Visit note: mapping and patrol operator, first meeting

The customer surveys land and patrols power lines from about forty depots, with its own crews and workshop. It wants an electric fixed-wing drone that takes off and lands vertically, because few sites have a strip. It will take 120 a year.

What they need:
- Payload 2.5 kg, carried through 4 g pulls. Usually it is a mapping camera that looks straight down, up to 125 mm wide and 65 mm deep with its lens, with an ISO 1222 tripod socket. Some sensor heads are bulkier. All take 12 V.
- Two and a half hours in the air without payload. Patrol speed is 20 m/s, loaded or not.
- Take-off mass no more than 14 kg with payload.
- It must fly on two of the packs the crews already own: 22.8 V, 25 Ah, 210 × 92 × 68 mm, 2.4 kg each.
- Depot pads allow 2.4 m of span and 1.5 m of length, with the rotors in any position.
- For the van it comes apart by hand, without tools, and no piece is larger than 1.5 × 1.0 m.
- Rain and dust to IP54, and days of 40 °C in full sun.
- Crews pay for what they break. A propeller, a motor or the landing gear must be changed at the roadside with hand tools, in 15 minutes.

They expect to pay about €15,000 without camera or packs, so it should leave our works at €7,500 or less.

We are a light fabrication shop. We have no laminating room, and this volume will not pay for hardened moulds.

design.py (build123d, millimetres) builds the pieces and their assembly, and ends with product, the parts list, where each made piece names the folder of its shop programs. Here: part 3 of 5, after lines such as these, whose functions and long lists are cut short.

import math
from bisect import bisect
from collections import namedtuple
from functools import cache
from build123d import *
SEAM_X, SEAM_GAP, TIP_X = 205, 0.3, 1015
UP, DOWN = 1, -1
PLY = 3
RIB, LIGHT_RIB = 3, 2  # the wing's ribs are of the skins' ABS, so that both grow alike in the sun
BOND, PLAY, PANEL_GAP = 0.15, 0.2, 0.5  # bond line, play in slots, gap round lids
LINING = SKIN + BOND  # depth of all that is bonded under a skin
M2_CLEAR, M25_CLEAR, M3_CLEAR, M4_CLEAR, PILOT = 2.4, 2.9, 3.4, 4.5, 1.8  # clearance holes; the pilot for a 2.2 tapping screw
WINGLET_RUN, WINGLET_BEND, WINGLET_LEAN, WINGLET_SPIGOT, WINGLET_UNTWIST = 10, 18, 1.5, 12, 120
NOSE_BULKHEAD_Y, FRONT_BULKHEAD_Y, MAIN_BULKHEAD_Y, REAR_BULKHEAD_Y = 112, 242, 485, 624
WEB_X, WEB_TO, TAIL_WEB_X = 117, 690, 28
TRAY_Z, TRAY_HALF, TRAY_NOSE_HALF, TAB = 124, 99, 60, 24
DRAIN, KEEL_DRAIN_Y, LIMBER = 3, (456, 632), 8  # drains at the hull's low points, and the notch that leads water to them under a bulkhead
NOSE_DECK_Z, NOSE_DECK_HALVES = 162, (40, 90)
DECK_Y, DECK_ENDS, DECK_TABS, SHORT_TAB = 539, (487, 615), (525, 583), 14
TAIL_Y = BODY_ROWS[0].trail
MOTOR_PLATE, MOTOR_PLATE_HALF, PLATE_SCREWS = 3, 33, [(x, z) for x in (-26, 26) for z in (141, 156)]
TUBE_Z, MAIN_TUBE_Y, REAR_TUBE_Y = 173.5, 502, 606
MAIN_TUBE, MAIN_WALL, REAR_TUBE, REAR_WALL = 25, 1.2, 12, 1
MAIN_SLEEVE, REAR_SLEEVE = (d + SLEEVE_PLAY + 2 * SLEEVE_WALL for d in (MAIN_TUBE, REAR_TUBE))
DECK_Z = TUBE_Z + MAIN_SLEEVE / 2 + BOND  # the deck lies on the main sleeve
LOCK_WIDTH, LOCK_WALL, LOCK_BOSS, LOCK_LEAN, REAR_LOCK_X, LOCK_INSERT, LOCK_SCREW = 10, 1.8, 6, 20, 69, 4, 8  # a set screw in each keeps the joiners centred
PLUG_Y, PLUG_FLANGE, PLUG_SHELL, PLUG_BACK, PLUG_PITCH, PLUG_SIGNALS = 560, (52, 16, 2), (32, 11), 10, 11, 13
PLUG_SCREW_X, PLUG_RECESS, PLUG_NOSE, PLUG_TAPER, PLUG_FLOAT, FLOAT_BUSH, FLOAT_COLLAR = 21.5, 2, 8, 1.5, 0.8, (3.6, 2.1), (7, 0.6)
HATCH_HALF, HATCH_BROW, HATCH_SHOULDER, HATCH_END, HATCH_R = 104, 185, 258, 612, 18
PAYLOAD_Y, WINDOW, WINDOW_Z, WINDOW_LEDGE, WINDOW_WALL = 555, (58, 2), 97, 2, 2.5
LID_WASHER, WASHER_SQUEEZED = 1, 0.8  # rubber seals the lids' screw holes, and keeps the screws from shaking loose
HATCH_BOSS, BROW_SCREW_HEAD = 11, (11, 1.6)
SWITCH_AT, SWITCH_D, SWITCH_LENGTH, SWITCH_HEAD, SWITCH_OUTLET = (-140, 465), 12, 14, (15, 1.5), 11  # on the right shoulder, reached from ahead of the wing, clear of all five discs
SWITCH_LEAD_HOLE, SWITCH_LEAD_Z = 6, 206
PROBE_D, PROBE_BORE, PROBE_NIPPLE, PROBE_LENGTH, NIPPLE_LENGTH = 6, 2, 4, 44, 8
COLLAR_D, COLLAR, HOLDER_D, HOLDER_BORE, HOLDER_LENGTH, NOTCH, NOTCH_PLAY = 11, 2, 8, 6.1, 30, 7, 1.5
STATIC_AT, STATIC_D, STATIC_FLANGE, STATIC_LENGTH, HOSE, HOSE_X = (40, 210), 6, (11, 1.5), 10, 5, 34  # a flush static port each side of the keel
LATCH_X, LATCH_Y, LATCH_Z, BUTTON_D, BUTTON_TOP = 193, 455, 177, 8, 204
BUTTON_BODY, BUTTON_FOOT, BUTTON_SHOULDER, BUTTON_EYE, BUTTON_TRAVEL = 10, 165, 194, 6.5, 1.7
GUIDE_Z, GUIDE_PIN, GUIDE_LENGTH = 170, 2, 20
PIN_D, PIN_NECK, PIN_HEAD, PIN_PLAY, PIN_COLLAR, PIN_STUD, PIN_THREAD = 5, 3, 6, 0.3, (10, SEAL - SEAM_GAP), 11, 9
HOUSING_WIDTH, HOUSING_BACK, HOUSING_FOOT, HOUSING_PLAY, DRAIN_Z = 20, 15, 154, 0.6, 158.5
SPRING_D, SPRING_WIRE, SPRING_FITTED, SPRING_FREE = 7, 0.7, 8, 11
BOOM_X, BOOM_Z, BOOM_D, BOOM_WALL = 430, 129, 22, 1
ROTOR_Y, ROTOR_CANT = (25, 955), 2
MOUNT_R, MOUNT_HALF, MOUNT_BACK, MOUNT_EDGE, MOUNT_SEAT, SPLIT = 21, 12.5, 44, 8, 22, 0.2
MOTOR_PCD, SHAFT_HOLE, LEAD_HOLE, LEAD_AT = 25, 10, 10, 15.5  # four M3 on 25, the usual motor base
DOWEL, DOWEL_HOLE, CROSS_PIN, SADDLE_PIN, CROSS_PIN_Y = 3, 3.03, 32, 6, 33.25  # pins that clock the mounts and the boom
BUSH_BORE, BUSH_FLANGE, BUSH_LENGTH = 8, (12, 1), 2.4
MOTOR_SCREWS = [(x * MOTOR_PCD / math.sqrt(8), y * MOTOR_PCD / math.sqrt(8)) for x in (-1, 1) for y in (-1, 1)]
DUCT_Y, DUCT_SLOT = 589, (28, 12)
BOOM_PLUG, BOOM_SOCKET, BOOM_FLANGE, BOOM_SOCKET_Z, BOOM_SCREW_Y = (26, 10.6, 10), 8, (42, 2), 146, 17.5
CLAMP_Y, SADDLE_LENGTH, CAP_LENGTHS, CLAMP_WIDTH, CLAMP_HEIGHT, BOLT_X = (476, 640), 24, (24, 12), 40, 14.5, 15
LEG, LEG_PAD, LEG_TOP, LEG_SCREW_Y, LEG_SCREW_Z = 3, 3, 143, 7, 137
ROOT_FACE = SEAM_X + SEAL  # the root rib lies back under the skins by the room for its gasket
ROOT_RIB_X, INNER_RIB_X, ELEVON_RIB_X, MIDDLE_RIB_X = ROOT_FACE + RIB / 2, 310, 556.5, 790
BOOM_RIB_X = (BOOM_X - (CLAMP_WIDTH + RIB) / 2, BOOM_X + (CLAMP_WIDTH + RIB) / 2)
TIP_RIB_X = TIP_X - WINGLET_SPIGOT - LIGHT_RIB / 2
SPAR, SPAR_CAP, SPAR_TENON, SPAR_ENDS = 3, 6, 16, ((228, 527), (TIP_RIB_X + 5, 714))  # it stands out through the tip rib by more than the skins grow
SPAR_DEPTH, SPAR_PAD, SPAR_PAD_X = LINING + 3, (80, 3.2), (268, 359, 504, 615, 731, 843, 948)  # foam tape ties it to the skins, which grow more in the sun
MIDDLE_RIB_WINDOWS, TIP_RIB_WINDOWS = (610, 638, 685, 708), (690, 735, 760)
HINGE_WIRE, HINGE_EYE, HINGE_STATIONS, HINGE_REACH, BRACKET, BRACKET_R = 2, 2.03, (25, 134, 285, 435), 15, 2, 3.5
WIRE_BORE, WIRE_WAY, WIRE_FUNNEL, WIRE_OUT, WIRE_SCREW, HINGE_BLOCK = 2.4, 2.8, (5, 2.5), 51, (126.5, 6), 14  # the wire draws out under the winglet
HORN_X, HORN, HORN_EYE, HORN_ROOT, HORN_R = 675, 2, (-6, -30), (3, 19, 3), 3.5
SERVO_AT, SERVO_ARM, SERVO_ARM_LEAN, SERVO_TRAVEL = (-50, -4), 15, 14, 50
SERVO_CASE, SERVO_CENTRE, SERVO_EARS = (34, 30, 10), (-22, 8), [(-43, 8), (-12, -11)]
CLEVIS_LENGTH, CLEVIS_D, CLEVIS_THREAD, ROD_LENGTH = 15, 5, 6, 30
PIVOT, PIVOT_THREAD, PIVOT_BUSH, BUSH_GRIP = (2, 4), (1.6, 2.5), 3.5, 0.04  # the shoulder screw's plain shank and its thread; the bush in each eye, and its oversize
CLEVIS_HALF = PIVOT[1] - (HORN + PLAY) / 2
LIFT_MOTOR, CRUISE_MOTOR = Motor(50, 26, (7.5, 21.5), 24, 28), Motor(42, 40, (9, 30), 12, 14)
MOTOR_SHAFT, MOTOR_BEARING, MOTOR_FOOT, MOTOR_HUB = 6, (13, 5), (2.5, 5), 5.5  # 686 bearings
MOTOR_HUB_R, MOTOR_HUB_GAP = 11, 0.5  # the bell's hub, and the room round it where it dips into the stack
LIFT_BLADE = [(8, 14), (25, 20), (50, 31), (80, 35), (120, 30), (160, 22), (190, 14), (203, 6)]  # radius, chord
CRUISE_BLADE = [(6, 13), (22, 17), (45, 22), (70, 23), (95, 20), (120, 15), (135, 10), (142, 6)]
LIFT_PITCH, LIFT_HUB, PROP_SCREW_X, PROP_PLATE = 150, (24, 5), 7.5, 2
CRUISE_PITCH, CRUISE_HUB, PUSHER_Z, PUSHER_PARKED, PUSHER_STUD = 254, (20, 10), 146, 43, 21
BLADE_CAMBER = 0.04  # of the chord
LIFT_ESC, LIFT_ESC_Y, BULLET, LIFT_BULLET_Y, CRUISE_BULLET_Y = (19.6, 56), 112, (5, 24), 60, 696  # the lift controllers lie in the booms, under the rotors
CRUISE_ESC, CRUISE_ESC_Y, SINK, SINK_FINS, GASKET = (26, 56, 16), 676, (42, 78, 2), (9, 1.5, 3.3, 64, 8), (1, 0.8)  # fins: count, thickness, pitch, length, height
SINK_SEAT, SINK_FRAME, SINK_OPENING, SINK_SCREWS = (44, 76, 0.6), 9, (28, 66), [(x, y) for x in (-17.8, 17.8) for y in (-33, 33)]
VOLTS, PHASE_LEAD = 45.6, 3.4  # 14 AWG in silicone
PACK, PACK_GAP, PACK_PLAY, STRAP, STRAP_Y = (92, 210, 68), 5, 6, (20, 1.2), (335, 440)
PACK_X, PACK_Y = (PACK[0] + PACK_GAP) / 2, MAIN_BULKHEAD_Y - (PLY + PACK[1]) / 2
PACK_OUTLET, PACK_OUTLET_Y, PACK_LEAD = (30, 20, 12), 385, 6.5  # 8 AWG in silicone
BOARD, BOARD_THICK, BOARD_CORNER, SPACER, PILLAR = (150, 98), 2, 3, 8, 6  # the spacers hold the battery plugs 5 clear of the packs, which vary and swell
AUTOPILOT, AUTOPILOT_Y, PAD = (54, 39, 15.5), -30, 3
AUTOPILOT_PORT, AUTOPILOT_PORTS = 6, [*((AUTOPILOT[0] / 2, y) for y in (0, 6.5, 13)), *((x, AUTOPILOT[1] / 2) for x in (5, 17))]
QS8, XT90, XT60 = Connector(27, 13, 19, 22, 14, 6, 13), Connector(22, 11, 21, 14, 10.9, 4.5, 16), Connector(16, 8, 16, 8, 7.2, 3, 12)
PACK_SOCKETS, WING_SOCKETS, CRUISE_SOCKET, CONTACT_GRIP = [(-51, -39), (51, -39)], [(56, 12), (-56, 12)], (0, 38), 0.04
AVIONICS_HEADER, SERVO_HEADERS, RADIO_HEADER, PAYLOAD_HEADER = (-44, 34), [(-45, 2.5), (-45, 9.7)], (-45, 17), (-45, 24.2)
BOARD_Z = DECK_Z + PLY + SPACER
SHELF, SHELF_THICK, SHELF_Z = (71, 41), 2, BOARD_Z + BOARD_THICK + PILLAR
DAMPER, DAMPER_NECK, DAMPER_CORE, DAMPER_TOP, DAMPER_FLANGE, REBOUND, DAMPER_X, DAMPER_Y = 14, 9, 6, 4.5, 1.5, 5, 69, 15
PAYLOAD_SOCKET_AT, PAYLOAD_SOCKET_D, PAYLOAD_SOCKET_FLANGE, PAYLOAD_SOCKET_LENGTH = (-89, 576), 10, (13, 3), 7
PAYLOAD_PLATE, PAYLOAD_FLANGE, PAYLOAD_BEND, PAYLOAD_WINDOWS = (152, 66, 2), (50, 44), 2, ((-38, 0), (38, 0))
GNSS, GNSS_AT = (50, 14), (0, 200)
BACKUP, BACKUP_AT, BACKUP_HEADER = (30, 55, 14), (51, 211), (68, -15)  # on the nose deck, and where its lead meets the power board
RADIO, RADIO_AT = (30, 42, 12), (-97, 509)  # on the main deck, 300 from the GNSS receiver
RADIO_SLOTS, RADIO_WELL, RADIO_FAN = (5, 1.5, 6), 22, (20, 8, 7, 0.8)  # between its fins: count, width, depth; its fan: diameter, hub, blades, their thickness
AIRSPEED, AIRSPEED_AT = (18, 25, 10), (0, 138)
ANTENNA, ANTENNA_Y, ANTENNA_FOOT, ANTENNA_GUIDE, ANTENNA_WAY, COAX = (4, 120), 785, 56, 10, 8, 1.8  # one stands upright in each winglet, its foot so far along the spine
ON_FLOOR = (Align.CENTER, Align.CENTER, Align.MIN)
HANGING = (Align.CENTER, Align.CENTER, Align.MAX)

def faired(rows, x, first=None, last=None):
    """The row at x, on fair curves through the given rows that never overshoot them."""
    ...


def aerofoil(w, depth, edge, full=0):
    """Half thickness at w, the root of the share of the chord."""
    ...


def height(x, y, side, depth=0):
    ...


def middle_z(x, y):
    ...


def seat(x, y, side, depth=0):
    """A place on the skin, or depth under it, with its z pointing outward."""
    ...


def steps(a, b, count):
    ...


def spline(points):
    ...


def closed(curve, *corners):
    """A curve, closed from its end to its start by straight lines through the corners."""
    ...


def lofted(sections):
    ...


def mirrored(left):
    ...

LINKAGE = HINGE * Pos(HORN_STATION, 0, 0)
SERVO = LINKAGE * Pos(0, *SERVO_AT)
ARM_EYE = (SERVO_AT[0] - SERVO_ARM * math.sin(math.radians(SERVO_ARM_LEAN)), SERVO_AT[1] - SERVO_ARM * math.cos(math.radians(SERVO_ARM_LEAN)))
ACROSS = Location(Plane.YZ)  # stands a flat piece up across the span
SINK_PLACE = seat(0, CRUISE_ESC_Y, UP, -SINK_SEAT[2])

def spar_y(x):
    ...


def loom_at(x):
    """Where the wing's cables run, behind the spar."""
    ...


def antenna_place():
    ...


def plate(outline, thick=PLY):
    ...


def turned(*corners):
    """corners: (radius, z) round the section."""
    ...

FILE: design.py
def make_nose_probe():
    """Its tip is at z = 0; the hose goes on the nipple."""
    r, bore, nipple, end = PROBE_D / 2, PROBE_BORE / 2, PROBE_NIPPLE / 2, -PROBE_LENGTH - NIPPLE_LENGTH
    return turned((bore, 0), (r - 1, 0), (r, -2), (r, -PROBE_LENGTH), (nipple, -PROBE_LENGTH), (nipple, end + 0.5), (nipple - 0.5, end), (bore, end))


def make_probe_holder():
    """The collar's face is at z = 0."""
    r, collar, bore, end = HOLDER_D / 2, COLLAR_D / 2, HOLDER_BORE / 2, -COLLAR - HOLDER_LENGTH
    return turned((bore, 0), (collar - 1, 0), (collar, -1), (collar, -COLLAR), (r, -COLLAR), (r, end + 0.4), (r - 0.4, end), (bore, end))


PIN_GROOVE = (ROOT_FACE - LATCH_X - BUTTON_BODY / 2 - 1, ROOT_FACE - LATCH_X + BUTTON_BODY / 2 + PIN_PLAY)


def make_latch_pin():
    """Its collar bears on the root rib at z = 0, and stops the wing at the body rib. The cone pushes the button down, which then rises into the groove."""
    r, neck, collar, tip = PIN_D / 2, PIN_NECK / 2, PIN_COLLAR[0] / 2, PIN_GROOVE[1] + PIN_HEAD
    return turned((0, tip), (1, tip), (r, tip - 4), (r, PIN_GROOVE[1]), (neck, PIN_GROOVE[1]), (neck, PIN_GROOVE[0]), (r, PIN_GROOVE[0]), (r, PIN_COLLAR[1]),
                  (collar, PIN_COLLAR[1]), (collar, 0), (2, 0), (2, -PIN_STUD + 0.5), (1.5, -PIN_STUD), (0, -PIN_STUD))


BUTTON_HOLES = [(LATCH_Z + BUTTON_TRAVEL - BUTTON_FOOT, BUTTON_EYE), (GUIDE_Z + BUTTON_TRAVEL / 2 - BUTTON_FOOT, GUIDE_PIN + BUTTON_TRAVEL)]


def make_latch_button():
    """Pressed right down, its eye is centred on the pin."""
    with BuildPart() as part:
        Cylinder(BUTTON_BODY / 2, BUTTON_SHOULDER - BUTTON_FOOT, align=ON_FLOOR)
        Cylinder(BUTTON_D / 2, BUTTON_TOP - BUTTON_FOOT, align=ON_FLOOR)
        rims = part.edges().filter_by(GeomType.CIRCLE).sort_by(Axis.Z)
        chamfer([rims[0], rims[-1]], 0.5)
        for z, d in BUTTON_HOLES:
            with Locations(Pos(0, 0, z) * ACROSS):
                Cylinder(d / 2, 2 * BUTTON_BODY, mode=Mode.SUBTRACT)
    return part.part


HOUSING_HALF = SEAM_X - PLY - LATCH_X


def make_latch_housing():
    """Bonded to rib and skin, and closed toward the body: rain that passes the button drains out at the seam."""
    roof = [(x, min(height(LATCH_X + x, LATCH_Y + s * HOUSING_WIDTH / 2, UP, LINING) for s in (-1, 0, 1))) for x in steps(-HOUSING_BACK, HOUSING_HALF, 4)]
    with BuildPart() as part:
        with BuildSketch(Plane.XZ):
            with BuildLine():
                Spline(*roof)
                Polyline(roof[-1], (HOUSING_HALF, HOUSING_FOOT), (-HOUSING_BACK, HOUSING_FOOT), roof[0])
            make_face()
        extrude(amount=HOUSING_WIDTH / 2, both=True)
        for z, d in ((BUTTON_FOOT - BUTTON_TRAVEL - 1, BUTTON_BODY + 2 * PLAY), (BUTTON_FOOT - SPRING_FITTED, SPRING_D + HOUSING_PLAY)):
            with Locations((0, 0, z)):
                Cylinder(d / 2, 60, align=ON_FLOOR, mode=Mode.SUBTRACT)
        for z, d, start in ((LATCH_Z, PIN_D + HOUSING_PLAY, 2 - HOUSING_BACK), (GUIDE_Z, GUIDE_PIN + 0.1, -HOUSING_BACK), (DRAIN_Z, DRAIN - PLAY, 0)):
            with Locations(Pos(start, 0, z) * ACROSS):
                Cylinder(d / 2, 2 * HOUSING_BACK, align=ON_FLOOR, mode=Mode.SUBTRACT)
    return part.part


def make_latch_spring():
    return ring(SPRING_D, SPRING_D - 2 * SPRING_WIRE, SPRING_FITTED)


def make_propeller_plate():
    with BuildSketch() as outline:
        Circle(LIFT_HUB[0] / 2)
        with GridLocations(2 * PROP_SCREW_X, 0, 2, 1):
            Circle(3.2 / 2, mode=Mode.SUBTRACT)
    return plate(outline.sketch, PROP_PLATE)


# ---- Bought: motors, propellers, servos ----
def ring(outer, inner, length):
    with BuildPart() as part:
        with BuildSketch():
            Circle(outer / 2)
            Circle(inner / 2, mode=Mode.SUBTRACT)
        extrude(amount=length)
    return part.part


def bearing_z(motor):
    return 2, motor.length - MOTOR_HUB - 1 - MOTOR_BEARING[1]


def laminations(motor):
    gap_r = motor.d / 2 - 3.5
    with BuildSketch() as star:
        Circle(gap_r - 8)
        with PolarLocations(gap_r / 2, motor.slots):
            Rectangle(gap_r - 1, 40 / motor.slots)
        with PolarLocations(gap_r - 0.6, motor.slots):
            Rectangle(1, 2 * math.pi * gap_r / motor.slots - 1.5)
    return Pos(0, 0, motor.stack[0]) * star.sketch


def stator(motor, leads):
    """Base, bearing tube and slotted stack. leads: where they drop from the winding through the base."""
    with BuildPart() as part:
        Cylinder(motor.d / 2, MOTOR_FOOT[0], align=ON_FLOOR)
        Cylinder(MOTOR_PCD / 2 + 3, MOTOR_FOOT[1], align=ON_FLOOR)
        Cylinder(MOTOR_BEARING[0] / 2 + 2, bearing_z(motor)[1] + MOTOR_BEARING[1], align=ON_FLOOR)
        extrude(laminations(motor), amount=motor.stack[1] - motor.stack[0])
        Hole(MOTOR_BEARING[0] / 2 - 1)
        Cylinder(MOTOR_BEARING[0] / 2, bearing_z(motor)[0] + MOTOR_BEARING[1], align=ON_FLOOR, mode=Mode.SUBTRACT)
        with Locations((0, 0, bearing_z(motor)[1])):
            Cylinder(MOTOR_BEARING[0] / 2, MOTOR_BEARING[1], align=ON_FLOOR, mode=Mode.SUBTRACT)
        with Locations((0, 0, bearing_z(motor)[1] + MOTOR_BEARING[1])):
            Cylinder(MOTOR_HUB_R + MOTOR_HUB_GAP, MOTOR_HUB, align=ON_FLOOR, mode=Mode.SUBTRACT)
        with Locations(MOTOR_SCREWS):
            Cylinder(3 / 2, MOTOR_FOOT[1], align=ON_FLOOR, mode=Mode.SUBTRACT)
        with Locations(leads):
            Cylinder(BUSH_BORE / 2, MOTOR_FOOT[1], align=ON_FLOOR, mode=Mode.SUBTRACT)
    return part.part


def winding(motor):
    gap_r, length = motor.d / 2 - 3.5, motor.stack[1] - motor.stack[0]
    with BuildPart() as part:
        with BuildSketch(Plane.XY.offset(motor.stack[0] - 2)):
            Circle(gap_r - 1.3)
            Circle(gap_r - 7.7, mode=Mode.SUBTRACT)
            with PolarLocations(gap_r - 3, motor.slots, 180 / motor.slots):
                Rectangle(7, 0.6, mode=Mode.SUBTRACT)
        extrude(amount=length + 4)
        extrude(laminations(motor), amount=length, mode=Mode.SUBTRACT)
    return part.part


def bell(motor, stub):
    """Magnet bell, hub, shaft and its retainer."""
    r, foot, hub = motor.d / 2, MOTOR_FOOT[0] + 0.5, motor.length - MOTOR_HUB
    with BuildPart() as part:
        add(turned((0, 1), (4, 1), (4, 2), (3, 2), (3, hub - 1), (4, hub - 1), (4, hub), (MOTOR_HUB_R, hub), (MOTOR_HUB_R, motor.length - 2), (r - 1.3, motor.length - 2),
                   (r - 1.3, foot), (r, foot), (r, motor.length - 0.5), (r - 0.5, motor.length), (3, motor.length), (3, motor.length + stub), (0, motor.length + stub)))
        with BuildSketch(Plane.XY.offset(motor.stack[0] - 0.5)):
            with PolarLocations(r - 2, motor.poles):
                Rectangle(2, 2 * math.pi * (r - 3) / motor.poles - 1.2)
        extrude(amount=motor.stack[1] - motor.stack[0] + 1)
        with BuildSketch(Plane.XY.offset(motor.length)):
            with PolarLocations((r + 9.5) / 2, 6, 30):
                SlotOverall(r / 2, r - 17, rotation=90)
        extrude(amount=-2, mode=Mode.SUBTRACT)
    return part.part


def make_lift_stator():
    return stator(LIFT_MOTOR, (0, LEAD_AT))


def make_lift_winding():
    return winding(LIFT_MOTOR)


def make_lift_bell():
    with BuildPart() as part:
        add(bell(LIFT_MOTOR, LIFT_HUB[1] - 1))
        with Locations([(x, 0, LIFT_MOTOR.length) for x in (-PROP_SCREW_X, PROP_SCREW_X)]):
            Hole(3 / 2, MOTOR_HUB)
    return part.part


def make_cruise_stator():
    return stator(CRUISE_MOTOR, (LEAD_AT, 0))


def make_cruise_winding():
    return winding(CRUISE_MOTOR)


def make_cruise_bell():
    return bell(CRUISE_MOTOR, PUSHER_STUD)


def make_motor_bearing():
    return ring(MOTOR_BEARING[0], MOTOR_SHAFT, MOTOR_BEARING[1])

def propeller(rows, pitch, hub, screws=()):
    """Two twisted, cambered blades along x that lead with their +y and -y edges; a positive pitch pulls along +z."""
    sections = []
    for r in steps(rows[0][0], rows[-1][0], 16):
        chord = faired(rows, r)[1]
        blend = min(r / 60, 1) ** 2
        twist, camber = math.atan(pitch / (2 * math.pi * r)) * blend, math.copysign(BLADE_CAMBER * chord * blend, pitch)
        half = min(0.3 + 25 / (r + 10), hub[1] / 2 - 0.5)
        points = []
        for w in steps(-1, 1, 12):
            a, b = chord * (0.55 - w * w) - r * r / 5000, aerofoil(w, half, 0.2) if w > 0 else -aerofoil(-w, half, 0.2)
            b += 4 * camber * w * w * (1 - w * w)
            points.append((r, a * math.cos(twist) - b * math.sin(twist), hub[1] / 2 + a * math.sin(twist) + b * math.cos(twist)))
        sections.append(closed(spline(points)))
    with BuildPart() as part:
        Cylinder(hub[0] / 2, hub[1], align=ON_FLOOR)
        with PolarLocations(0, 2):
            add(lofted(sections))
        Hole((MOTOR_SHAFT + 0.05) / 2)
        for x in screws:
            with Locations((x, 0)):
                Hole(3.1 / 2)
    return part.part


@cache
def make_ccw_propeller():
    return propeller(LIFT_BLADE, LIFT_PITCH, LIFT_HUB, (-PROP_SCREW_X, PROP_SCREW_X))


def make_cw_propeller():
    return mirrored(make_ccw_propeller())


def make_pusher_propeller():
    return propeller(CRUISE_BLADE, -CRUISE_PITCH, CRUISE_HUB)


def make_servo_case():
    """It lies flat; the output is on the x axis."""
    with BuildPart() as part:
        with Locations(SERVO_CENTRE):
            Box(*SERVO_CASE)
        fillet(part.edges().filter_by(Axis.X), 1.5)
        with BuildSketch():
            for (x, y), turn in zip(SERVO_EARS, (0, 90)):
                with Locations(Pos(x, y) * Rot(0, 0, turn)):
                    Circle(3.5)
                    Rectangle(6, 7, align=(Align.MIN, Align.CENTER))
                    Circle(M2_CLEAR / 2, mode=Mode.SUBTRACT)
        extrude(amount=1, both=True)
        with Locations(ACROSS):
            Cylinder(5.05 / 2, 13, align=HANGING, mode=Mode.SUBTRACT)
    return part.part


def make_servo_output():
    """Splined shaft along z, arm along x."""
    with BuildPart() as part:
        with BuildSketch():
            Circle(4)
            SlotCenterPoint((SERVO_ARM / 2, 0), (SERVO_ARM, 0), 4.6)
            with Locations((SERVO_ARM, 0)):
                Circle(3)
                Circle(PIVOT_BUSH / 2, mode=Mode.SUBTRACT)
        extrude(amount=HORN / 2, both=True)
        Cylinder(3.5, 4.9, align=HANGING)
        Cylinder(2.5, 13, align=HANGING)
    return part.part


def make_clevis():
    """Its pin is on the z axis and screws into the lower cheek; the rod comes along x."""
    with BuildPart() as part:
        with BuildSketch():
            Circle(CLEVIS_D / 2)
            Rectangle(CLEVIS_LENGTH, CLEVIS_D, align=(Align.MIN, Align.CENTER))
        extrude(amount=CLEVIS_HALF, both=True)
        Box(2 * (CLEVIS_LENGTH - CLEVIS_THREAD), 2 * CLEVIS_D, HORN + PLAY, mode=Mode.SUBTRACT)
        Hole(PIVOT_THREAD[0] / 2)
        Cylinder(HINGE_EYE / 2, CLEVIS_HALF, align=ON_FLOOR, mode=Mode.SUBTRACT)
        with Locations(Pos(CLEVIS_LENGTH, 0, 0) * ACROSS):
            Cylinder(2 / 2, CLEVIS_THREAD, align=HANGING, mode=Mode.SUBTRACT)
    return part.part


def make_pivot_bush():
    return ring(PIVOT_BUSH + BUSH_GRIP, HINGE_EYE, HORN)


def make_pushrod():
    return turned((0, 0), (1, 0), (1, -ROD_LENGTH), (0, -ROD_LENGTH))


# ---- Bought: electrics ----
def module(size, r=2):
    with BuildPart() as part:
        with BuildSketch():
            RectangleRounded(*size[:2], r)
        extrude(amount=size[2])
    return part.part


def make_lift_controller():
    """Its round aluminium case lies along x in the boom, which cools it; a screw from below draws it onto the tube's wall."""
    with BuildPart() as part:
        Cylinder(LIFT_ESC[0] / 2, LIFT_ESC[1], rotation=(0, 90, 0))
        chamfer(part.edges().filter_by(GeomType.CIRCLE), 1)
        with Locations((0, 0, -LIFT_ESC[0] / 2)):
            Cylinder(3 / 2, 12, mode=Mode.SUBTRACT)
    return part.part


def make_phase_connector():
    """A mated bullet plug and socket in their sleeves, along z."""
    r, half = BULLET[0] / 2, BULLET[1] / 2
    return turned((0, half), (r - 0.6, half), (r, half - 3), (r, 3 - half), (r - 0.6, -half), (0, -half))


def sink_face(opening=None):
    with BuildSketch() as outline:
        RectangleRounded(*SINK[:2], 3)
        with Locations(SINK_SCREWS):
            Circle(M2_CLEAR / 2, mode=Mode.SUBTRACT)
        if opening:
            RectangleRounded(*opening, 3, mode=Mode.SUBTRACT)
    return outline.sketch


def make_cruise_controller():
    """Potted under a finned flange, whose underside is z = 0."""
    count, thick, pitch, length, high = SINK_FINS
    with BuildPart() as part:
        extrude(sink_face(), amount=SINK[2])
        with Locations((0, 0, -CRUISE_ESC[2])):
            add(module(CRUISE_ESC))
        with GridLocations(pitch, 0, count, 1):
            Box(thick, length, SINK[2] + high, align=ON_FLOOR)
    return part.part


def make_controller_gasket():
    with BuildPart() as part:
        extrude(sink_face(SINK_OPENING), amount=GASKET[0])
    return part.part


def make_battery():
    with BuildPart() as part:
        Box(*PACK, align=ON_FLOOR)
        fillet(part.edges().filter_by(Axis.Y), 4)
        with Locations((0, PACK_OUTLET_Y - PACK_Y, PACK[2])):
            add(module(PACK_OUTLET, 4))
    return part.part


def make_backup_battery():
    return module(BACKUP, 3)


def make_battery_strap():
    width, depth = PACK[0], PACK[2] + PLY
    with BuildPart() as part:
        with BuildSketch(Plane.XZ) as loop:
            Rectangle(width + 2 * STRAP[1], depth + 2 * STRAP[1])
            fillet(loop.vertices().group_by(Axis.Y)[-1], 4 + STRAP[1])
        extrude(amount=STRAP[0] / 2, both=True)
        with BuildSketch(Plane.XZ) as inside:
            Rectangle(width, depth)
            fillet(inside.vertices().group_by(Axis.Y)[-1], 4)
        extrude(amount=STRAP[0], both=True, mode=Mode.SUBTRACT)
    return part.part


def keyed(width, height):
    """Two corners are cut off, so that the plug goes in one way only."""
    with BuildSketch() as outline:
        Rectangle(width, height)
        chamfer(outline.vertices().group_by(Axis.X)[0], height / 4)
    return outline.sketch


def power_socket(kind):
    """Its mouth is at z = 0."""
    with BuildPart() as part:
        extrude(keyed(kind.width, kind.height), amount=-kind.socket)
        extrude(keyed(kind.width - 2, kind.height - 2), amount=-kind.height, mode=Mode.SUBTRACT)
    return part.part


def power_plug(kind):
    """Its shoulder is at z = 0."""
    with BuildPart() as part:
        extrude(keyed(kind.width, kind.height), amount=kind.plug)
        extrude(keyed(kind.width - 2, kind.height - 2 + CONTACT_GRIP), amount=1 - kind.height)
    return part.part


def make_battery_socket():
    return power_socket(QS8)


def make_battery_plug():
    return power_plug(QS8)


def make_wing_socket():
    return power_socket(XT90)


def make_wing_plug():
    return power_plug(XT90)


def make_cruise_socket():
    return power_socket(XT60)


def make_cruise_plug():
    return power_plug(XT60)


def make_boom_socket():
    """Its flange hangs under z = 0, and its mouth looks down."""
    with BuildPart() as part:
        with BuildSketch():
            SlotOverall(*BOOM_PLUG[:2])
        extrude(amount=BOOM_SOCKET)
        with BuildSketch():
            SlotOverall(BOOM_FLANGE[0], BOOM_PLUG[1])
            with GridLocations(2 * BOOM_SCREW_Y, 0, 2, 1):
                Circle(M2_CLEAR / 2, mode=Mode.SUBTRACT)
        extrude(amount=-BOOM_FLANGE[1])
        extrude(Pos(0, 0, -BOOM_FLANGE[1]) * keyed(BOOM_PLUG[0] - 6, BOOM_PLUG[1] - 3), amount=BOOM_SOCKET, mode=Mode.SUBTRACT)
    return part.part


def make_boom_plug():
    """Its shoulder is at z = 0. It is plugged in by hand, and sinks into the boom's slot as the boom goes up."""
    with BuildPart() as part:
        with BuildSketch():
            SlotOverall(*BOOM_PLUG[:2])
        extrude(amount=-BOOM_PLUG[2])
        extrude(keyed(BOOM_PLUG[0] - 6, BOOM_PLUG[1] - 3 + CONTACT_GRIP), amount=BOOM_SOCKET - 1)
    return part.part


def root_connector(screw_hole):
    """The flange's back is z = 0, and the leads leave behind it."""
    with BuildPart() as part:
        with BuildSketch():
            RectangleRounded(*PLUG_FLANGE[:2], 3)
            with GridLocations(2 * PLUG_SCREW_X, 0, 2, 1):
                Circle(screw_hole / 2, mode=Mode.SUBTRACT)
        extrude(amount=PLUG_FLANGE[2])
        with BuildSketch():
            RectangleRounded(*PLUG_SHELL, 3)
        extrude(amount=-PLUG_BACK)
    return part.part


def make_root_socket():
    """It floats on two bushes, and its tapered nose finds the plug."""
    with BuildPart() as part:
        add(root_connector(FLOAT_BUSH[0] + 2 * PLUG_FLOAT))
        with BuildSketch(Plane.XY.offset(PLUG_FLANGE[2])):
            RectangleRounded(PLUG_SHELL[0] - 2, PLUG_SHELL[1] - 2, 2.5)
        extrude(amount=PLUG_NOSE)
        chamfer(part.faces().sort_by(Axis.Z)[-1].edges(), PLUG_TAPER)
    return part.part


def make_float_bush():
    r, collar, top = FLOAT_BUSH[0] / 2, FLOAT_COLLAR[0] / 2, FLOAT_BUSH[1] + FLOAT_COLLAR[1]
    return turned((M2_CLEAR / 2, 0), (r, 0), (r, FLOAT_BUSH[1]), (collar, FLOAT_BUSH[1]), (collar, top), (M2_CLEAR / 2, top))


def make_root_plug():
    with BuildPart() as part:
        add(root_connector(M2_CLEAR))
        with BuildSketch(Plane.XY.offset(PLUG_FLANGE[2])):
            RectangleRounded(*PLUG_SHELL, 2.5)
            RectangleRounded(PLUG_SHELL[0] - 1.6, PLUG_SHELL[1] - 1.6, 2, mode=Mode.SUBTRACT)
        extrude(amount=PLUG_NOSE)
        chamfer(part.faces().sort_by(Axis.Z)[-1].inner_wires()[0].edges(), 0.4)
    return part.part


def make_autopilot():
    with BuildPart() as part:
        add(module(AUTOPILOT, 4))
        chamfer(part.faces().sort_by(Axis.Z)[-1].edges(), 1.5)
        with Locations([(s * x, y, AUTOPILOT_PORT) for x, y in AUTOPILOT_PORTS for s in (-1, 1)]):
            Box(5, 5, 5, mode=Mode.SUBTRACT)  # sockets
    return part.part


def make_autopilot_pad():
    return module((AUTOPILOT[0] - 4, AUTOPILOT[1] - 4, PAD))


def make_gnss_receiver():
    with BuildPart() as part:
        Cylinder(GNSS[0] / 2, GNSS[1], align=ON_FLOOR)
        fillet(part.edges().sort_by(Axis.Z)[-1], 5)
    return part.part


def make_radio():
    """The sealed hull gives it no draught, so a fan sunk in its top blows out between its fins."""
    (slots, width, depth), (fan, hub, blades, blade) = RADIO_SLOTS, RADIO_FAN
    with BuildPart() as part:
        add(module(RADIO))
        with BuildSketch(Plane.XY.offset(RADIO[2])):
            with GridLocations(RADIO[0] / (slots + 1), 0, slots, 1):
                Rectangle(width, RADIO[1])
            Circle(RADIO_WELL / 2)
            Circle(hub / 2, mode=Mode.SUBTRACT)
            with PolarLocations(fan / 4, blades):
                Rectangle(fan / 2, blade, mode=Mode.SUBTRACT)
        extrude(amount=-depth, mode=Mode.SUBTRACT)
    return part.part


def make_antenna():
    return dowel(*ANTENNA)


def make_airspeed_sensor():
    """The probe's hose comes to the front nipple, and a static hose to each side."""
    with BuildPart() as part:
        add(module(AIRSPEED))
        with Locations((0, 0, AIRSPEED[2] - 3)):
            Cylinder(PROBE_NIPPLE / 2, AIRSPEED[0] + NIPPLE_LENGTH, rotation=(0, 90, 0))
            Cylinder(PROBE_NIPPLE / 2, (AIRSPEED[1] + NIPPLE_LENGTH) / 2, rotation=(90, 0, 0), align=ON_FLOOR)
    return part.part


def make_static_port():
    """Its face is flush with the skin at z = 0, and its flange is bonded inside."""
    r, flange, bore, back = STATIC_D / 2, STATIC_FLANGE[0] / 2, PROBE_BORE / 4, -LINING - STATIC_FLANGE[1]
    return turned((bore, 0), (r, 0), (r, -LINING - 0.1), (flange, -LINING - 0.1), (flange, back), (PROBE_NIPPLE / 2, back), (PROBE_NIPPLE / 2, -STATIC_LENGTH), (bore, -STATIC_LENGTH))


def make_camera_window():
    return turned((0, 0), (WINDOW[0] / 2, 0), (WINDOW[0] / 2, WINDOW[1]), (0, WINDOW[1]))


def make_spar_pad():
    """Drawn at its free thickness."""
    with BuildPart() as part:
        Box(SPAR_PAD[0], SPAR, SPAR_PAD[1], align=ON_FLOOR)
    return part.part


def make_arming_switch():
    """Its button lies level with its bezel, so that it is not pressed by a brush."""
    r, head, top = SWITCH_D / 2, SWITCH_HEAD[0] / 2, SWITCH_HEAD[1]
    return turned((0, top), (r - 2, top), (r - 2, top - 0.5), (r - 1.5, top - 0.5), (r - 1.5, top), (r, top), (head, 0), (r, 0), (r, -SWITCH_LENGTH), (0, -SWITCH_LENGTH))


def make_switch_nut():
    return nut(SWITCH_D, 14, 2)


def make_payload_socket():
    """Its flange lies under the deck at z = 0, and its mouth looks down into the bay."""
    with BuildPart() as part:
        Cylinder(PAYLOAD_SOCKET_D / 2, PAYLOAD_SOCKET_LENGTH, align=ON_FLOOR)
        Cylinder(PAYLOAD_SOCKET_FLANGE[0] / 2, PAYLOAD_SOCKET_FLANGE[1], align=HANGING)
        with BuildSketch(Plane.XY.offset(-PAYLOAD_SOCKET_FLANGE[1])):
            Circle(PAYLOAD_SOCKET_D / 2 - 1.5)
            Rectangle(1.5, PAYLOAD_SOCKET_D / 2 - 0.7, align=(Align.CENTER, Align.MIN))
        extrude(amount=PAYLOAD_SOCKET_LENGTH, mode=Mode.SUBTRACT)
    return part.part


def make_payload_nut():
    return nut(PAYLOAD_SOCKET_D, 12, 2)


def make_lead_bush():
    """Its flange lies behind z = 0."""
    bore, r, flange = BUSH_BORE / 2, (LEAD_HOLE - 0.1) / 2, BUSH_FLANGE[0] / 2
    return turned((bore, BUSH_LENGTH), (r, BUSH_LENGTH), (r, 0), (flange, 0), (flange, -BUSH_FLANGE[1]), (bore, -BUSH_FLANGE[1]))


# ---- Bought: fasteners ----
def screw(d, length, head, tall, key, crown=0.3):
    """crown: how much of the head's edge is rounded off."""
    with BuildPart() as part:
        Cylinder(head / 2, tall, align=ON_FLOOR)
        fillet(part.edges().sort_by(Axis.Z)[-1], crown)
        Cylinder(d / 2, length, align=HANGING)
        with BuildSketch(Plane.XY.offset(tall)):
            RegularPolygon(key / 2, 6, major_radius=False)
        extrude(amount=-0.6 * tall, mode=Mode.SUBTRACT)
    return part.part


def make_boom_bolt():
    return screw(4, 50, 7, 4, 3)


def make_mount_screw():
    return screw(2.5, 12, 4.5, 2.5, 2)


def make_clevis_screw():
    """Only its ground shank runs in the bush; its shoulder seats on the clevis's lower cheek."""
    with BuildPart() as part:
        add(screw(*PIVOT, 3.8, 2, 1.5))
        Cylinder(PIVOT_THREAD[0] / 2, PIVOT[1] + PIVOT_THREAD[1], align=HANGING)
    return part.part


def make_socket_screw():
    return screw(3, 16, 5.5, 3, 2.5)


def make_short_screw():
    return screw(3, 6, 5.7, 1.65, 2, 1.4)


def make_long_screw():
    return screw(3, 8, 5.7, 1.65, 2, 1.4)


def make_propeller_screw():
    return screw(3, 12, 5.7, 1.65, 2, 1.4)


def make_payload_screw():
    return screw(4, 8, 7.6, 2.2, 2.5, 1.8)


def set_screw(length):
    with BuildPart() as part:
        add(turned((0, 0), (1.5, 0), (1.5, 0.36 - length), (1.15, -length), (0, -length)))
        with BuildSketch():
            RegularPolygon(1.5 / 2, 6, major_radius=False)
        extrude(amount=-2.3, mode=Mode.SUBTRACT)
    return part.part


def make_lock_screw():
    return set_screw(LOCK_SCREW)


def make_wire_screw():
    return set_screw(WIRE_SCREW[1])


def tapping(length):
    with BuildPart() as part:
        add(turned((0, 1.8), (1.4, 1.8), (2.1, 1), (2.1, 0), (1.1, 0), (1.1, 1.8 - length), (0.2, -length), (0, -length)))
        with Locations((0, 0, 1.8)):
            Box(2.2, 0.5, 2, mode=Mode.SUBTRACT)
            Box(0.5, 2.2, 2, mode=Mode.SUBTRACT)
    return part.part


def make_tapping_screw():
    return tapping(6.5)


def make_cover_screw():
    return tapping(9.5)


def make_thumb_screw():
    with BuildPart() as part:
        Cylinder(8, 3.5, align=ON_FLOOR)
        with PolarLocations(8.2, 20):
            Hole(0.7)
        Cylinder(2, 8, align=HANGING)
    return part.part


def make_brow_screw():
    """A coin turns its low head."""
    r, top = BROW_SCREW_HEAD[0] / 2, BROW_SCREW_HEAD[1]
    with BuildPart() as part:
        add(turned((0, top), (r - 2, top), (r, 0.4), (r, 0), (2, 0), (2, -8), (0, -8)))
        with Locations((0, 0, top)):
            Box(2, 2 * r - 4, 2, mode=Mode.SUBTRACT)
    return part.part


def nut(d, flats, tall, collar=0):
    with BuildPart() as part:
        with BuildSketch():
            RegularPolygon(flats / 2, 6, major_radius=False)
        extrude(amount=tall)
        if collar:
            Cylinder(0.45 * flats, tall + collar, align=ON_FLOOR)
        Hole(d / 2)
    return part.part


def make_clevis_nut():
    return nut(2, 4, 1.6)


def make_small_nut():
    return nut(3, 5.5, 2.4)


def make_socket_nut():
    return nut(3, 5.5, 2.4, 1.6)


def make_latch_nut():
    return nut(4, 7, 3.2, 1.8)


def make_pusher_nut():
    return nut(6, 10, 5.2, 1.8)


def make_latch_washer():
    return ring(9, 4.3, 0.8)


def make_hatch_washer():
    return ring(9, 4, LID_WASHER)


def make_belly_washer():
    return ring(7, 3, LID_WASHER)


def make_pusher_washer():
    return ring(12, 6.4, 1.6)


def insert(d, length):
    return turned((d / 2, 0), (d / 2 + 0.5, 0), (d / 2 + 0.5, -length), (d / 2, -length))


def make_hatch_insert():
    return insert(4, 8)


def make_belly_insert():
    return insert(3, 5)


def make_lock_insert():
    return insert(3, LOCK_INSERT)


def dowel(d, length):
    return turned((0, 0), (d / 2 - 0.3, 0), (d / 2, 0.3), (d / 2, length - 0.3), (d / 2 - 0.3, length), (0, length))


def make_guide_pin():
    return dowel(GUIDE_PIN, GUIDE_LENGTH)


def make_cross_pin():
    return dowel(DOWEL, CROSS_PIN)


def make_saddle_pin():
    return dowel(DOWEL, SADDLE_PIN)


def standoff(length):
    """Hexagon M3 spacer, with its stud below z = 0."""
    with BuildPart() as part:
        with BuildSketch():
            RegularPolygon(5 / 2, 6, major_radius=False)
        extrude(amount=length)
        Cylinder(3 / 2, 6, align=HANGING)
        with Locations((0, 0, length)):
            Hole(3 / 2, 5)
    return part.part


def make_board_spacer():
    return standoff(SPACER)


def make_shelf_pillar():
    return standoff(PILLAR)


def make_payload_damper():
    """Its cushion lies on the deck, whose top is z = 0, under the square flange of a tapped core that runs down to the plate: the load presses the rubber, and cannot pull through."""
    r, neck, core, end, cushion = DAMPER / 2, DAMPER_NECK / 2, DAMPER_CORE / 2, -PLY - REBOUND, DAMPER_TOP - DAMPER_FLANGE
    with BuildPart() as part:
        add(turned((0, cushion), (r - 0.5, cushion), (r, 0), (neck, 0), (neck, -PLY), (core, -PLY), (core, end), (0, end)))
        with BuildSketch(Plane.XY.offset(cushion)):
            Rectangle(DAMPER, DAMPER)
        extrude(amount=DAMPER_FLANGE)
        Hole(4 / 2)
    return part.part


def make_rebound_ring():
    return ring(DAMPER, DAMPER_CORE, REBOUND)


# ---- Where the pieces go ----
def facing(origin, z, x=None):
    return Location(Plane(origin, x_dir=x, z_dir=z))


FLIP = Rot(0, 180, 0)
INBOARD, OUTBOARD, FORWARD, AFT, ABOVE, BELOW = (-1, 0, 0), (1, 0, 0), (0, -1, 0), (0, 1, 0), (0, 0, 1), (0, 0, -1)
MOUNTS = [Pos(s * BOOM_X, y, BOOM_Z) * Rot(0, s * ROTOR_CANT, 0) * Rot(0, 0, turn) for s in (1, -1) for y, turn in zip(ROTOR_Y, (0, 180))]
LIFT_MOTORS = [mount * Pos(0, 0, MOUNT_HALF) for mount in MOUNTS]
LIFT_HUBS = [motor * Pos(0, 0, LIFT_MOTOR.length) * Rot(0, 0, 90) for motor in LIFT_MOTORS]
CLOCKWISE, ANTICLOCKWISE = (0, 3), (1, 2)
PUSHER = facing((0, TAIL_Y + MOTOR_PLATE, PUSHER_Z), AFT, OUTBOARD)
PUSHER_HUB = PUSHER * Pos(0, 0, CRUISE_MOTOR.length) * Rot(0, 0, PUSHER_PARKED)
DECK = Pos(0, DECK_Y, 0)
BOARD_TOP, NOSE_DECK_TOP, PACK_Z = BOARD_Z + BOARD_THICK, NOSE_DECK_Z + PLY, TRAY_Z + PLY
AUTOPILOT_Z, PAYLOAD_Z = SHELF_Z + SHELF_THICK + PAD, DECK_Z - REBOUND - PAYLOAD_PLATE[2]
LEG_X = BOOM_X - LEG_PAD - (CLAMP_WIDTH + LEG) / 2
BOOM = Pos(BOOM_X, sum(ROTOR_Y) / 2, BOOM_Z) * Rot(0, ROTOR_CANT, 0) * Rot(0, 0, 90)
BOOM_SOCKET_PLACE, LIFT_ESC_DROP = Pos(BOOM_X, DUCT_Y, BOOM_SOCKET_Z) * Rot(0, 0, 90), (BOOM_D - LIFT_ESC[0]) / 2 - BOOM_WALL
LIFT_BULLETS, CRUISE_BULLETS = [(-3.2, -6), (3.2, -6), (0, -0.5)], [(-3.2, -1.5), (3.2, -1.5), (0, 4)]
BODY_CONNECTOR, WING_CONNECTOR = facing((SEAM_X - PLY, PLUG_Y, TUBE_Z), OUTBOARD, AFT), facing((ROOT_FACE + RIB, PLUG_Y, TUBE_Z), INBOARD, AFT)
CONTROLLER = SINK_PLACE * Pos(0, 0, GASKET[1])
LOCKS = [(Pos(0, MAIN_TUBE_Y, TUBE_Z), LOCK_LEAN, MAIN_TUBE, MAIN_SLEEVE),
         *((Pos(x, REAR_TUBE_Y, TUBE_Z), -LOCK_LEAN, REAR_TUBE, REAR_SLEEVE) for x in (REAR_LOCK_X, -REAR_LOCK_X))]
ROD_WAY = Vector(0, HORN_EYE[0] - ARM_EYE[0], HORN_EYE[1] - ARM_EYE[1])
CLEVISES = [LINKAGE * facing((0, *ARM_EYE), OUTBOARD, ROD_WAY), LINKAGE * facing((0, *HORN_EYE), OUTBOARD, -ROD_WAY)]
LATCH = Pos(LATCH_X, LATCH_Y, 0)


def on_board(spot):
    return Vector(spot) + (0, DECK_Y, BOARD_TOP)


def mouth(kind, spot, way):
    """The mouth of a socket that lies on the board and looks that way."""
    return facing(on_board(spot) + Vector(way) * kind.reach + (0, 0, kind.height / 2), way, Vector(ABOVE).cross(Vector(way)))


PACK_MOUTHS = [mouth(QS8, spot, FORWARD) for spot in PACK_SOCKETS]
WING_MOUTHS = [mouth(XT90, spot, way) for spot, way in zip(WING_SOCKETS, (OUTBOARD, INBOARD))]
CRUISE_MOUTH = mouth(XT60, CRUISE_SOCKET, AFT)


# ---- Cables ----
RED, BLACK, GREY, ORANGE, HEADER_LEAD_Z = "red rubber", "black rubber", "grey rubber", "orange rubber", BOARD_TOP + 12


def lead(d, finish, *corners):
    """Straight runs between the corners, joined by bends of a little over three diameters."""
    points = [Vector(c) for c in corners]
    ways = [(b - a).normalized() for a, b in zip(points, points[1:])]
    through = [(points[0], ways[0])]
    for corner, come, go in zip(points[1:], ways, ways[1:]):
        half = math.radians(come.get_angle(go)) / 2
        reach = max(3.4 * d * math.tan(half), 4)
        through.append((corner - come * reach, come))
        if half > 0.5:
            through.append((corner + (go - come).normalized() * reach * math.tan(half / 2), (come + go).normalized()))
        through.append((corner + go * reach, go))
    through.append((points[-1], ways[-1]))
    return {"d": d, "finish": finish, "through": [["airframe", list(p), list(way)] for p, way in through]}


def on_side(s, d, finish, *corners):
    """A lead in the left wing (s = 1), or its mirror image."""
    return lead(d, finish, *((s * p.X, p.Y, p.Z) for p in map(Vector, corners)))


def terminal(place, kind, pole):
    """Where a lead leaves a plug; pole is 1 for plus and -1 for minus."""
    return (place * Pos(pole * kind.pitch / 2, 0, kind.plug)).position


def port(k, s):
    """The floor of one of the autopilot's sockets, on its left (s = 1) or right."""
    x, y = AUTOPILOT_PORTS[k]
    x, y = (x - 2.5, y) if x == AUTOPILOT[0] / 2 else (x, y - 2.5)
    return Vector(s * x, DECK_Y + AUTOPILOT_Y + y, AUTOPILOT_Z + AUTOPILOT_PORT)


def power_leads():
    cables, socket_x, window_z = [], SEAM_X - PLY - PLUG_RECESS - PLUG_BACK, DECK_Z + PLY + 6
    for pole, finish in ((1, RED), (-1, BLACK)):
        for place in PACK_MOUTHS:  # each pack to its plug
            p = terminal(place, QS8, pole)
            start = Vector(math.copysign(PACK_X, p.X) + pole * QS8.pitch / 2, PACK_OUTLET_Y + PACK_OUTLET[1] / 2, PACK_Z + PACK[2] + PACK_OUTLET[2] / 2)
            cables.append(lead(PACK_LEAD, finish, start, start + (0, 15, 0), p - (0, 15, 0), p))
        for s, place in zip((1, -1), WING_MOUTHS):  # board to root sockets
            p = terminal(place, XT90, pole)
            y = PLUG_Y + s * pole * PLUG_PITCH / 2
            cables.append(lead(4.2, finish, p, p + (s * 4.5, 0, 0), (s * (WEB_X - 12), p.Y, window_z), (s * (WEB_X + 8), p.Y, window_z),
                               (s * (socket_x - 12), y, TUBE_Z), (s * socket_x, y, TUBE_Z)))
        p, end = terminal(CRUISE_MOUTH, XT60, pole), CONTROLLER * Pos(-pole * XT60.pitch / 2, -CRUISE_ESC[1] / 2, -CRUISE_ESC[2] + 2.5)
        cables.append(lead(PHASE_LEAD, finish, p, p + (0, 4.5, 0), (p.X, REAR_BULKHEAD_Y, window_z), (end * Pos(0, -8, 0)).position, end.position))
    for s, header in zip((1, -1), SERVO_HEADERS):  # board to root sockets, for the servos
        for pole, finish in ((1, RED), (-1, BLACK)):
            p, y = on_board(header) + (1.25 * pole, 0, 0), PLUG_Y + 6 + pole
            cables.append(lead(1.4, finish, p, (p.X, p.Y, HEADER_LEAD_Z), (p.X + s * 16, y, HEADER_LEAD_Z), (s * 70, y, HEADER_LEAD_Z), (s * (WEB_X - 24), y, window_z), (s * (WEB_X + 8), y, window_z),
                               (s * (socket_x - 12), PLUG_Y + PLUG_SIGNALS + pole, TUBE_Z), (s * socket_x, PLUG_Y + PLUG_SIGNALS + pole, TUBE_Z)))
    for s in (1, -1):  # autopilot to root sockets
        p = port(2, s)
        cables.append(lead(3, GREY, p, p + (s * 25, 0, 0), (s * (WEB_X - 24), PLUG_Y - 20, window_z), (s * (WEB_X + 8), PLUG_Y - 20, window_z),
                           (s * (socket_x - 12), PLUG_Y - PLUG_SIGNALS, TUBE_Z), (s * socket_x, PLUG_Y - PLUG_SIGNALS, TUBE_Z)))
    return cables


def wing_leads(s):
    cables, plug_x = [], ROOT_FACE + RIB + PLUG_RECESS + PLUG_BACK
    inner, boom = Vector(loom_at(INNER_RIB_X)), Vector(loom_at(BOOM_RIB_X[0]))
    for end, way in zip(ROTOR_Y, (-1, 1)):  # root plug to boom socket, and boom plug to lift controllers
        for d, finish, pin, dy, dz, drop in ((3, RED, s * PLUG_PITCH / 2, 3.3, 2, 5.5), (3, BLACK, -s * PLUG_PITCH / 2, 3.3, -2, 5.5), (1.6, GREY, -PLUG_SIGNALS, 6, 0, 1.5)):
            start, shift, y = Vector(plug_x, PLUG_Y + pin, TUBE_Z + 1.6 * way), Vector(0, way * dy, dz), DUCT_Y + way * dy
            cables += [on_side(s, d, finish, start, start + (14, 0, 0), inner + shift - (14, 1, 0), inner + shift + (12, 1, 0),
                               (boom.X - 14, y, boom.Z + dz), (BOOM_X + dz, y, boom.Z + dz), (BOOM_X + dz, y, BOOM_SOCKET_Z + BOOM_SOCKET)),
                       on_side(s, d, finish, (BOOM_X + dz, y, BOOM_SOCKET_Z - BOOM_FLANGE[1] - BOOM_PLUG[2]), (BOOM_X + dz, y, BOOM_Z - drop),
                               (BOOM_X + dz, end - way * (LIFT_ESC_Y + LIFT_ESC[1] / 2), BOOM_Z - drop))]
    start, servo_in = Vector(plug_x, PLUG_Y + PLUG_SIGNALS, TUBE_Z), SERVO_CENTRE[0] - SERVO_CASE[0] / 2
    to_servo = [start, start + (14, 0, 0), inner - (14, 1, 0), inner + (12, 1, 0), boom - (14, 0, 0), boom + (14, 0, 0), Vector(loom_at(BOOM_RIB_X[1])) + (8, 2, 0),
                Vector(loom_at(ELEVON_RIB_X)) + (10, 2, 0), (SERVO * Pos(servo_in - 20, -2, 2)).position, (SERVO * Pos(servo_in, -2, 2)).position]
    for finish, z in ((ORANGE, 1.3), (RED, 0), (BLACK, -1.3)):  # root plug to servo
        cables.append(on_side(s, 1.3, finish, *(p + (0, 0, z) for p in to_servo)))
    start, foot = Vector(plug_x, PLUG_Y, TUBE_Z), antenna_place()  # root plug to antenna: over the servo's lead, close behind the spar past the servo, and up the winglet
    past_servo = [Vector(x, spar_y(x) + 7, middle_z(x, spar_y(x)) + 4) for x in (HORN_X - 60, HORN_X + 40)]
    windows = [Vector(x, y, middle_z(x, y)) for x, y in ((MIDDLE_RIB_X, MIDDLE_RIB_WINDOWS[2]), (TIP_RIB_X, TIP_RIB_WINDOWS[1]))]
    cables.append(on_side(s, COAX, BLACK, start, start + (14, 0, 0), *(p + (0, 0, 4.5) for p in to_servo[2:6]), *(p + (0, 0, 3.2) for p in to_servo[6:8]), *past_servo, *windows,
                          (TIP_X + WINGLET_RUN, ANTENNA_Y - 25, windows[1].Z + 1), (foot * Pos(0, 0, -14)).position, foot.position))
    return cables

def phase_leads():
    """From each winding, through the motor's base and the bush, to a bullet plug, and on to the controller."""
    cables, half, in_bush = [], BULLET[1] / 2, [(-1.75, -1), (1.75, -1), (0, 2)]
    for mount in MOUNTS:
        for (x, y), (u, z) in zip(in_bush, LIFT_BULLETS):
            low = min(z, -3.4)  # under the cross pin
            for run in ([(x, LEAD_AT + y, MOUNT_HALF + LIFT_MOTOR.stack[0] - 2), (x, LEAD_AT + y, low), (x, CROSS_PIN_Y + 2, low), (u, LIFT_BULLET_Y - half - 4.5, z), (u, LIFT_BULLET_Y - half, z)],
                        [(u, LIFT_BULLET_Y + half, z), (u, LIFT_ESC_Y - LIFT_ESC[1] / 2, z)]):
                cables.append(lead(PHASE_LEAD, BLACK, *((mount * Pos(p)).position for p in run)))
    winding_y = TAIL_Y + MOTOR_PLATE + CRUISE_MOTOR.stack[0] - 2
    for (x, z), (u, v) in zip(in_bush, CRUISE_BULLETS):
        start, bullet = CONTROLLER * Pos(6 + u, v - 18, -CRUISE_ESC[2]), Vector(LEAD_AT + u, CRUISE_BULLET_Y, PUSHER_Z + v)
        knee = (start * Pos(0, 0, -12)).position
        cables += [lead(PHASE_LEAD, BLACK, start.position, knee, (bullet.X, knee.Y, bullet.Z), bullet - (0, half, 0)),
                   lead(PHASE_LEAD, BLACK, bullet + (0, half, 0), bullet + (0, half + 5, 0), (LEAD_AT + x, TAIL_Y - 10, PUSHER_Z + z), (LEAD_AT + x, winding_y, PUSHER_Z + z))]
    start, z = CONTROLLER * Pos(-6, -18, -CRUISE_ESC[2]), PUSHER_Z - 3.1  # the pusher's parking sensor
    knee = (start * Pos(0, 0, -12)).position
    cables.append(lead(1.6, GREY, start.position, knee, (knee.X, knee.Y, z - 3), (LEAD_AT, TAIL_Y - 20, z - 3), (LEAD_AT, TAIL_Y - 10, z), (LEAD_AT, winding_y, z)))
    return cables


def signal_leads():
    cables, low, z = [], DECK_Z + PLY + 5, NOSE_DECK_TOP + 7
    p, end = port(3, 1), CONTROLLER * Pos(9, -CRUISE_ESC[1] / 2, -CRUISE_ESC[2] + 2.5)
    cables.append(lead(1.6, GREY, p, p + (0, 30, 0), (12, HATCH_END - 12, low + 5), (end * Pos(0, -8, 0)).position, end.position))
    p, start = port(0, -1), (seat(*SWITCH_AT, UP) * Pos(SWITCH_D / 2, 0, -SWITCH_OUTLET)).position  # arming switch
    lane, ahead = 2 * PACK_X + 5, FRONT_BULKHEAD_Y + 14
    cables.append(lead(2, GREY, start, (-lane - 4, start.Y, SWITCH_LEAD_Z), (-lane - 4, p.Y - 16, SWITCH_LEAD_Z), (-78, p.Y, SWITCH_LEAD_Z), p - (30, 0, 0), p))
    p, end = on_board(AVIONICS_HEADER), port(3, -1)
    cables.append(lead(3, ORANGE, p, (p.X, p.Y, HEADER_LEAD_Z), (end.X, p.Y - 18, end.Z), end))

    def to_nose(k, x, y):
        """Past the battery sockets, and forward beside the packs."""
        p = port(k, 1)
        return [p, p + (30, 0, 0), (84, p.Y + 5, low + 5), (x, p.Y + 5, low), (x, STRAP_Y[1], low), (x, y, z)]
    p, x, y = on_board(BACKUP_HEADER), lane + 8, BACKUP_AT[1] + 20  # backup battery, outside the other two
    cables.append(lead(2.4, RED, p, p + (0, 0, 15), (x, p.Y + 3, low), (x, STRAP_Y[1], low), (x, y, z), (BACKUP_AT[0] + BACKUP[0] / 2, y, z)))
    return [*cables, lead(2.4, GREY, *to_nose(0, lane, ahead), (0, ahead, z), (0, GNSS_AT[1] + GNSS[0] / 2, z)),
            lead(2.4, GREY, *to_nose(1, lane + 4, ahead - 4), (30, ahead - 4, z), (30, GNSS_AT[1] - 18, z), (0, AIRSPEED_AT[1] + 24, z), (0, AIRSPEED_AT[1] + AIRSPEED[1] / 2, z))]


def radio_leads():
    """Supply and data come down onto the radio; the coaxial leads lie on the deck, the left one under the board."""
    (x, y), deck, socket_x = RADIO_AT, DECK_Z + PLY, SEAM_X - PLY - PLUG_RECESS - PLUG_BACK
    edge, back, top, z = x + RADIO[0] / 2, y + RADIO[1] / 2, deck + RADIO[2], deck + COAX
    p, data, window_y = on_board(RADIO_HEADER), port(1, -1), DECK_Y + WING_SOCKETS[0][1]
    cables = [lead(2, RED, p, (p.X, p.Y, HEADER_LEAD_Z + 2), (edge - 2, back + 14, HEADER_LEAD_Z + 1), (edge - 2, back - 2, HEADER_LEAD_Z), (edge - 2, back - 2, top)),
              lead(2, GREY, data, data - (30, 0, 0), (edge - 2, data.Y + 5, HEADER_LEAD_Z), (edge - 2, data.Y + 5, top))]
    for s, start in ((1, [(edge, y + 10, z), (-x - 7, y + 10, z), (-x - 7, window_y, z)]), (-1, [(edge - 6, back, z), (edge - 6, window_y, z)])):
        cables.append(lead(COAX, BLACK, *start, (s * (WEB_X + 8), window_y, z), (s * (socket_x - 12), PLUG_Y, TUBE_Z), (s * socket_x, PLUG_Y, TUBE_Z)))
    return cables


def payload_leads():
    """To the socket in the bay's roof: 12 V from the board, trigger and data from the autopilot, and video to the radio."""
    top = Vector(*PAYLOAD_SOCKET_AT, DECK_Z + PAYLOAD_SOCKET_LENGTH)
    supply, data, video = (top + shift for shift in ((2, -1.5, 0), (2, 1.5, 0), (-1.5, 0, 0)))
    p, q, over = on_board(PAYLOAD_HEADER), port(4, -1), Vector(0, 0, 9)
    radio = Vector(video.X, RADIO_AT[1] + RADIO[1] / 2 - 2, DECK_Z + PLY + RADIO[2])
    return [lead(2, RED, p, (p.X, p.Y, HEADER_LEAD_Z), (p.X - 22, p.Y, HEADER_LEAD_Z), supply + over, supply),
            lead(1.6, GREY, q, q + (0, 12, 0), (-8, q.Y + 28, HEADER_LEAD_Z + 1), (-30, data.Y + 3, HEADER_LEAD_Z - 1), (-70, data.Y, HEADER_LEAD_Z - 3), data + over, data),
            lead(1.6, GREY, video, video + over, (video.X, video.Y - 16, HEADER_LEAD_Z - 2), radio + (0, 0, 8), radio)]
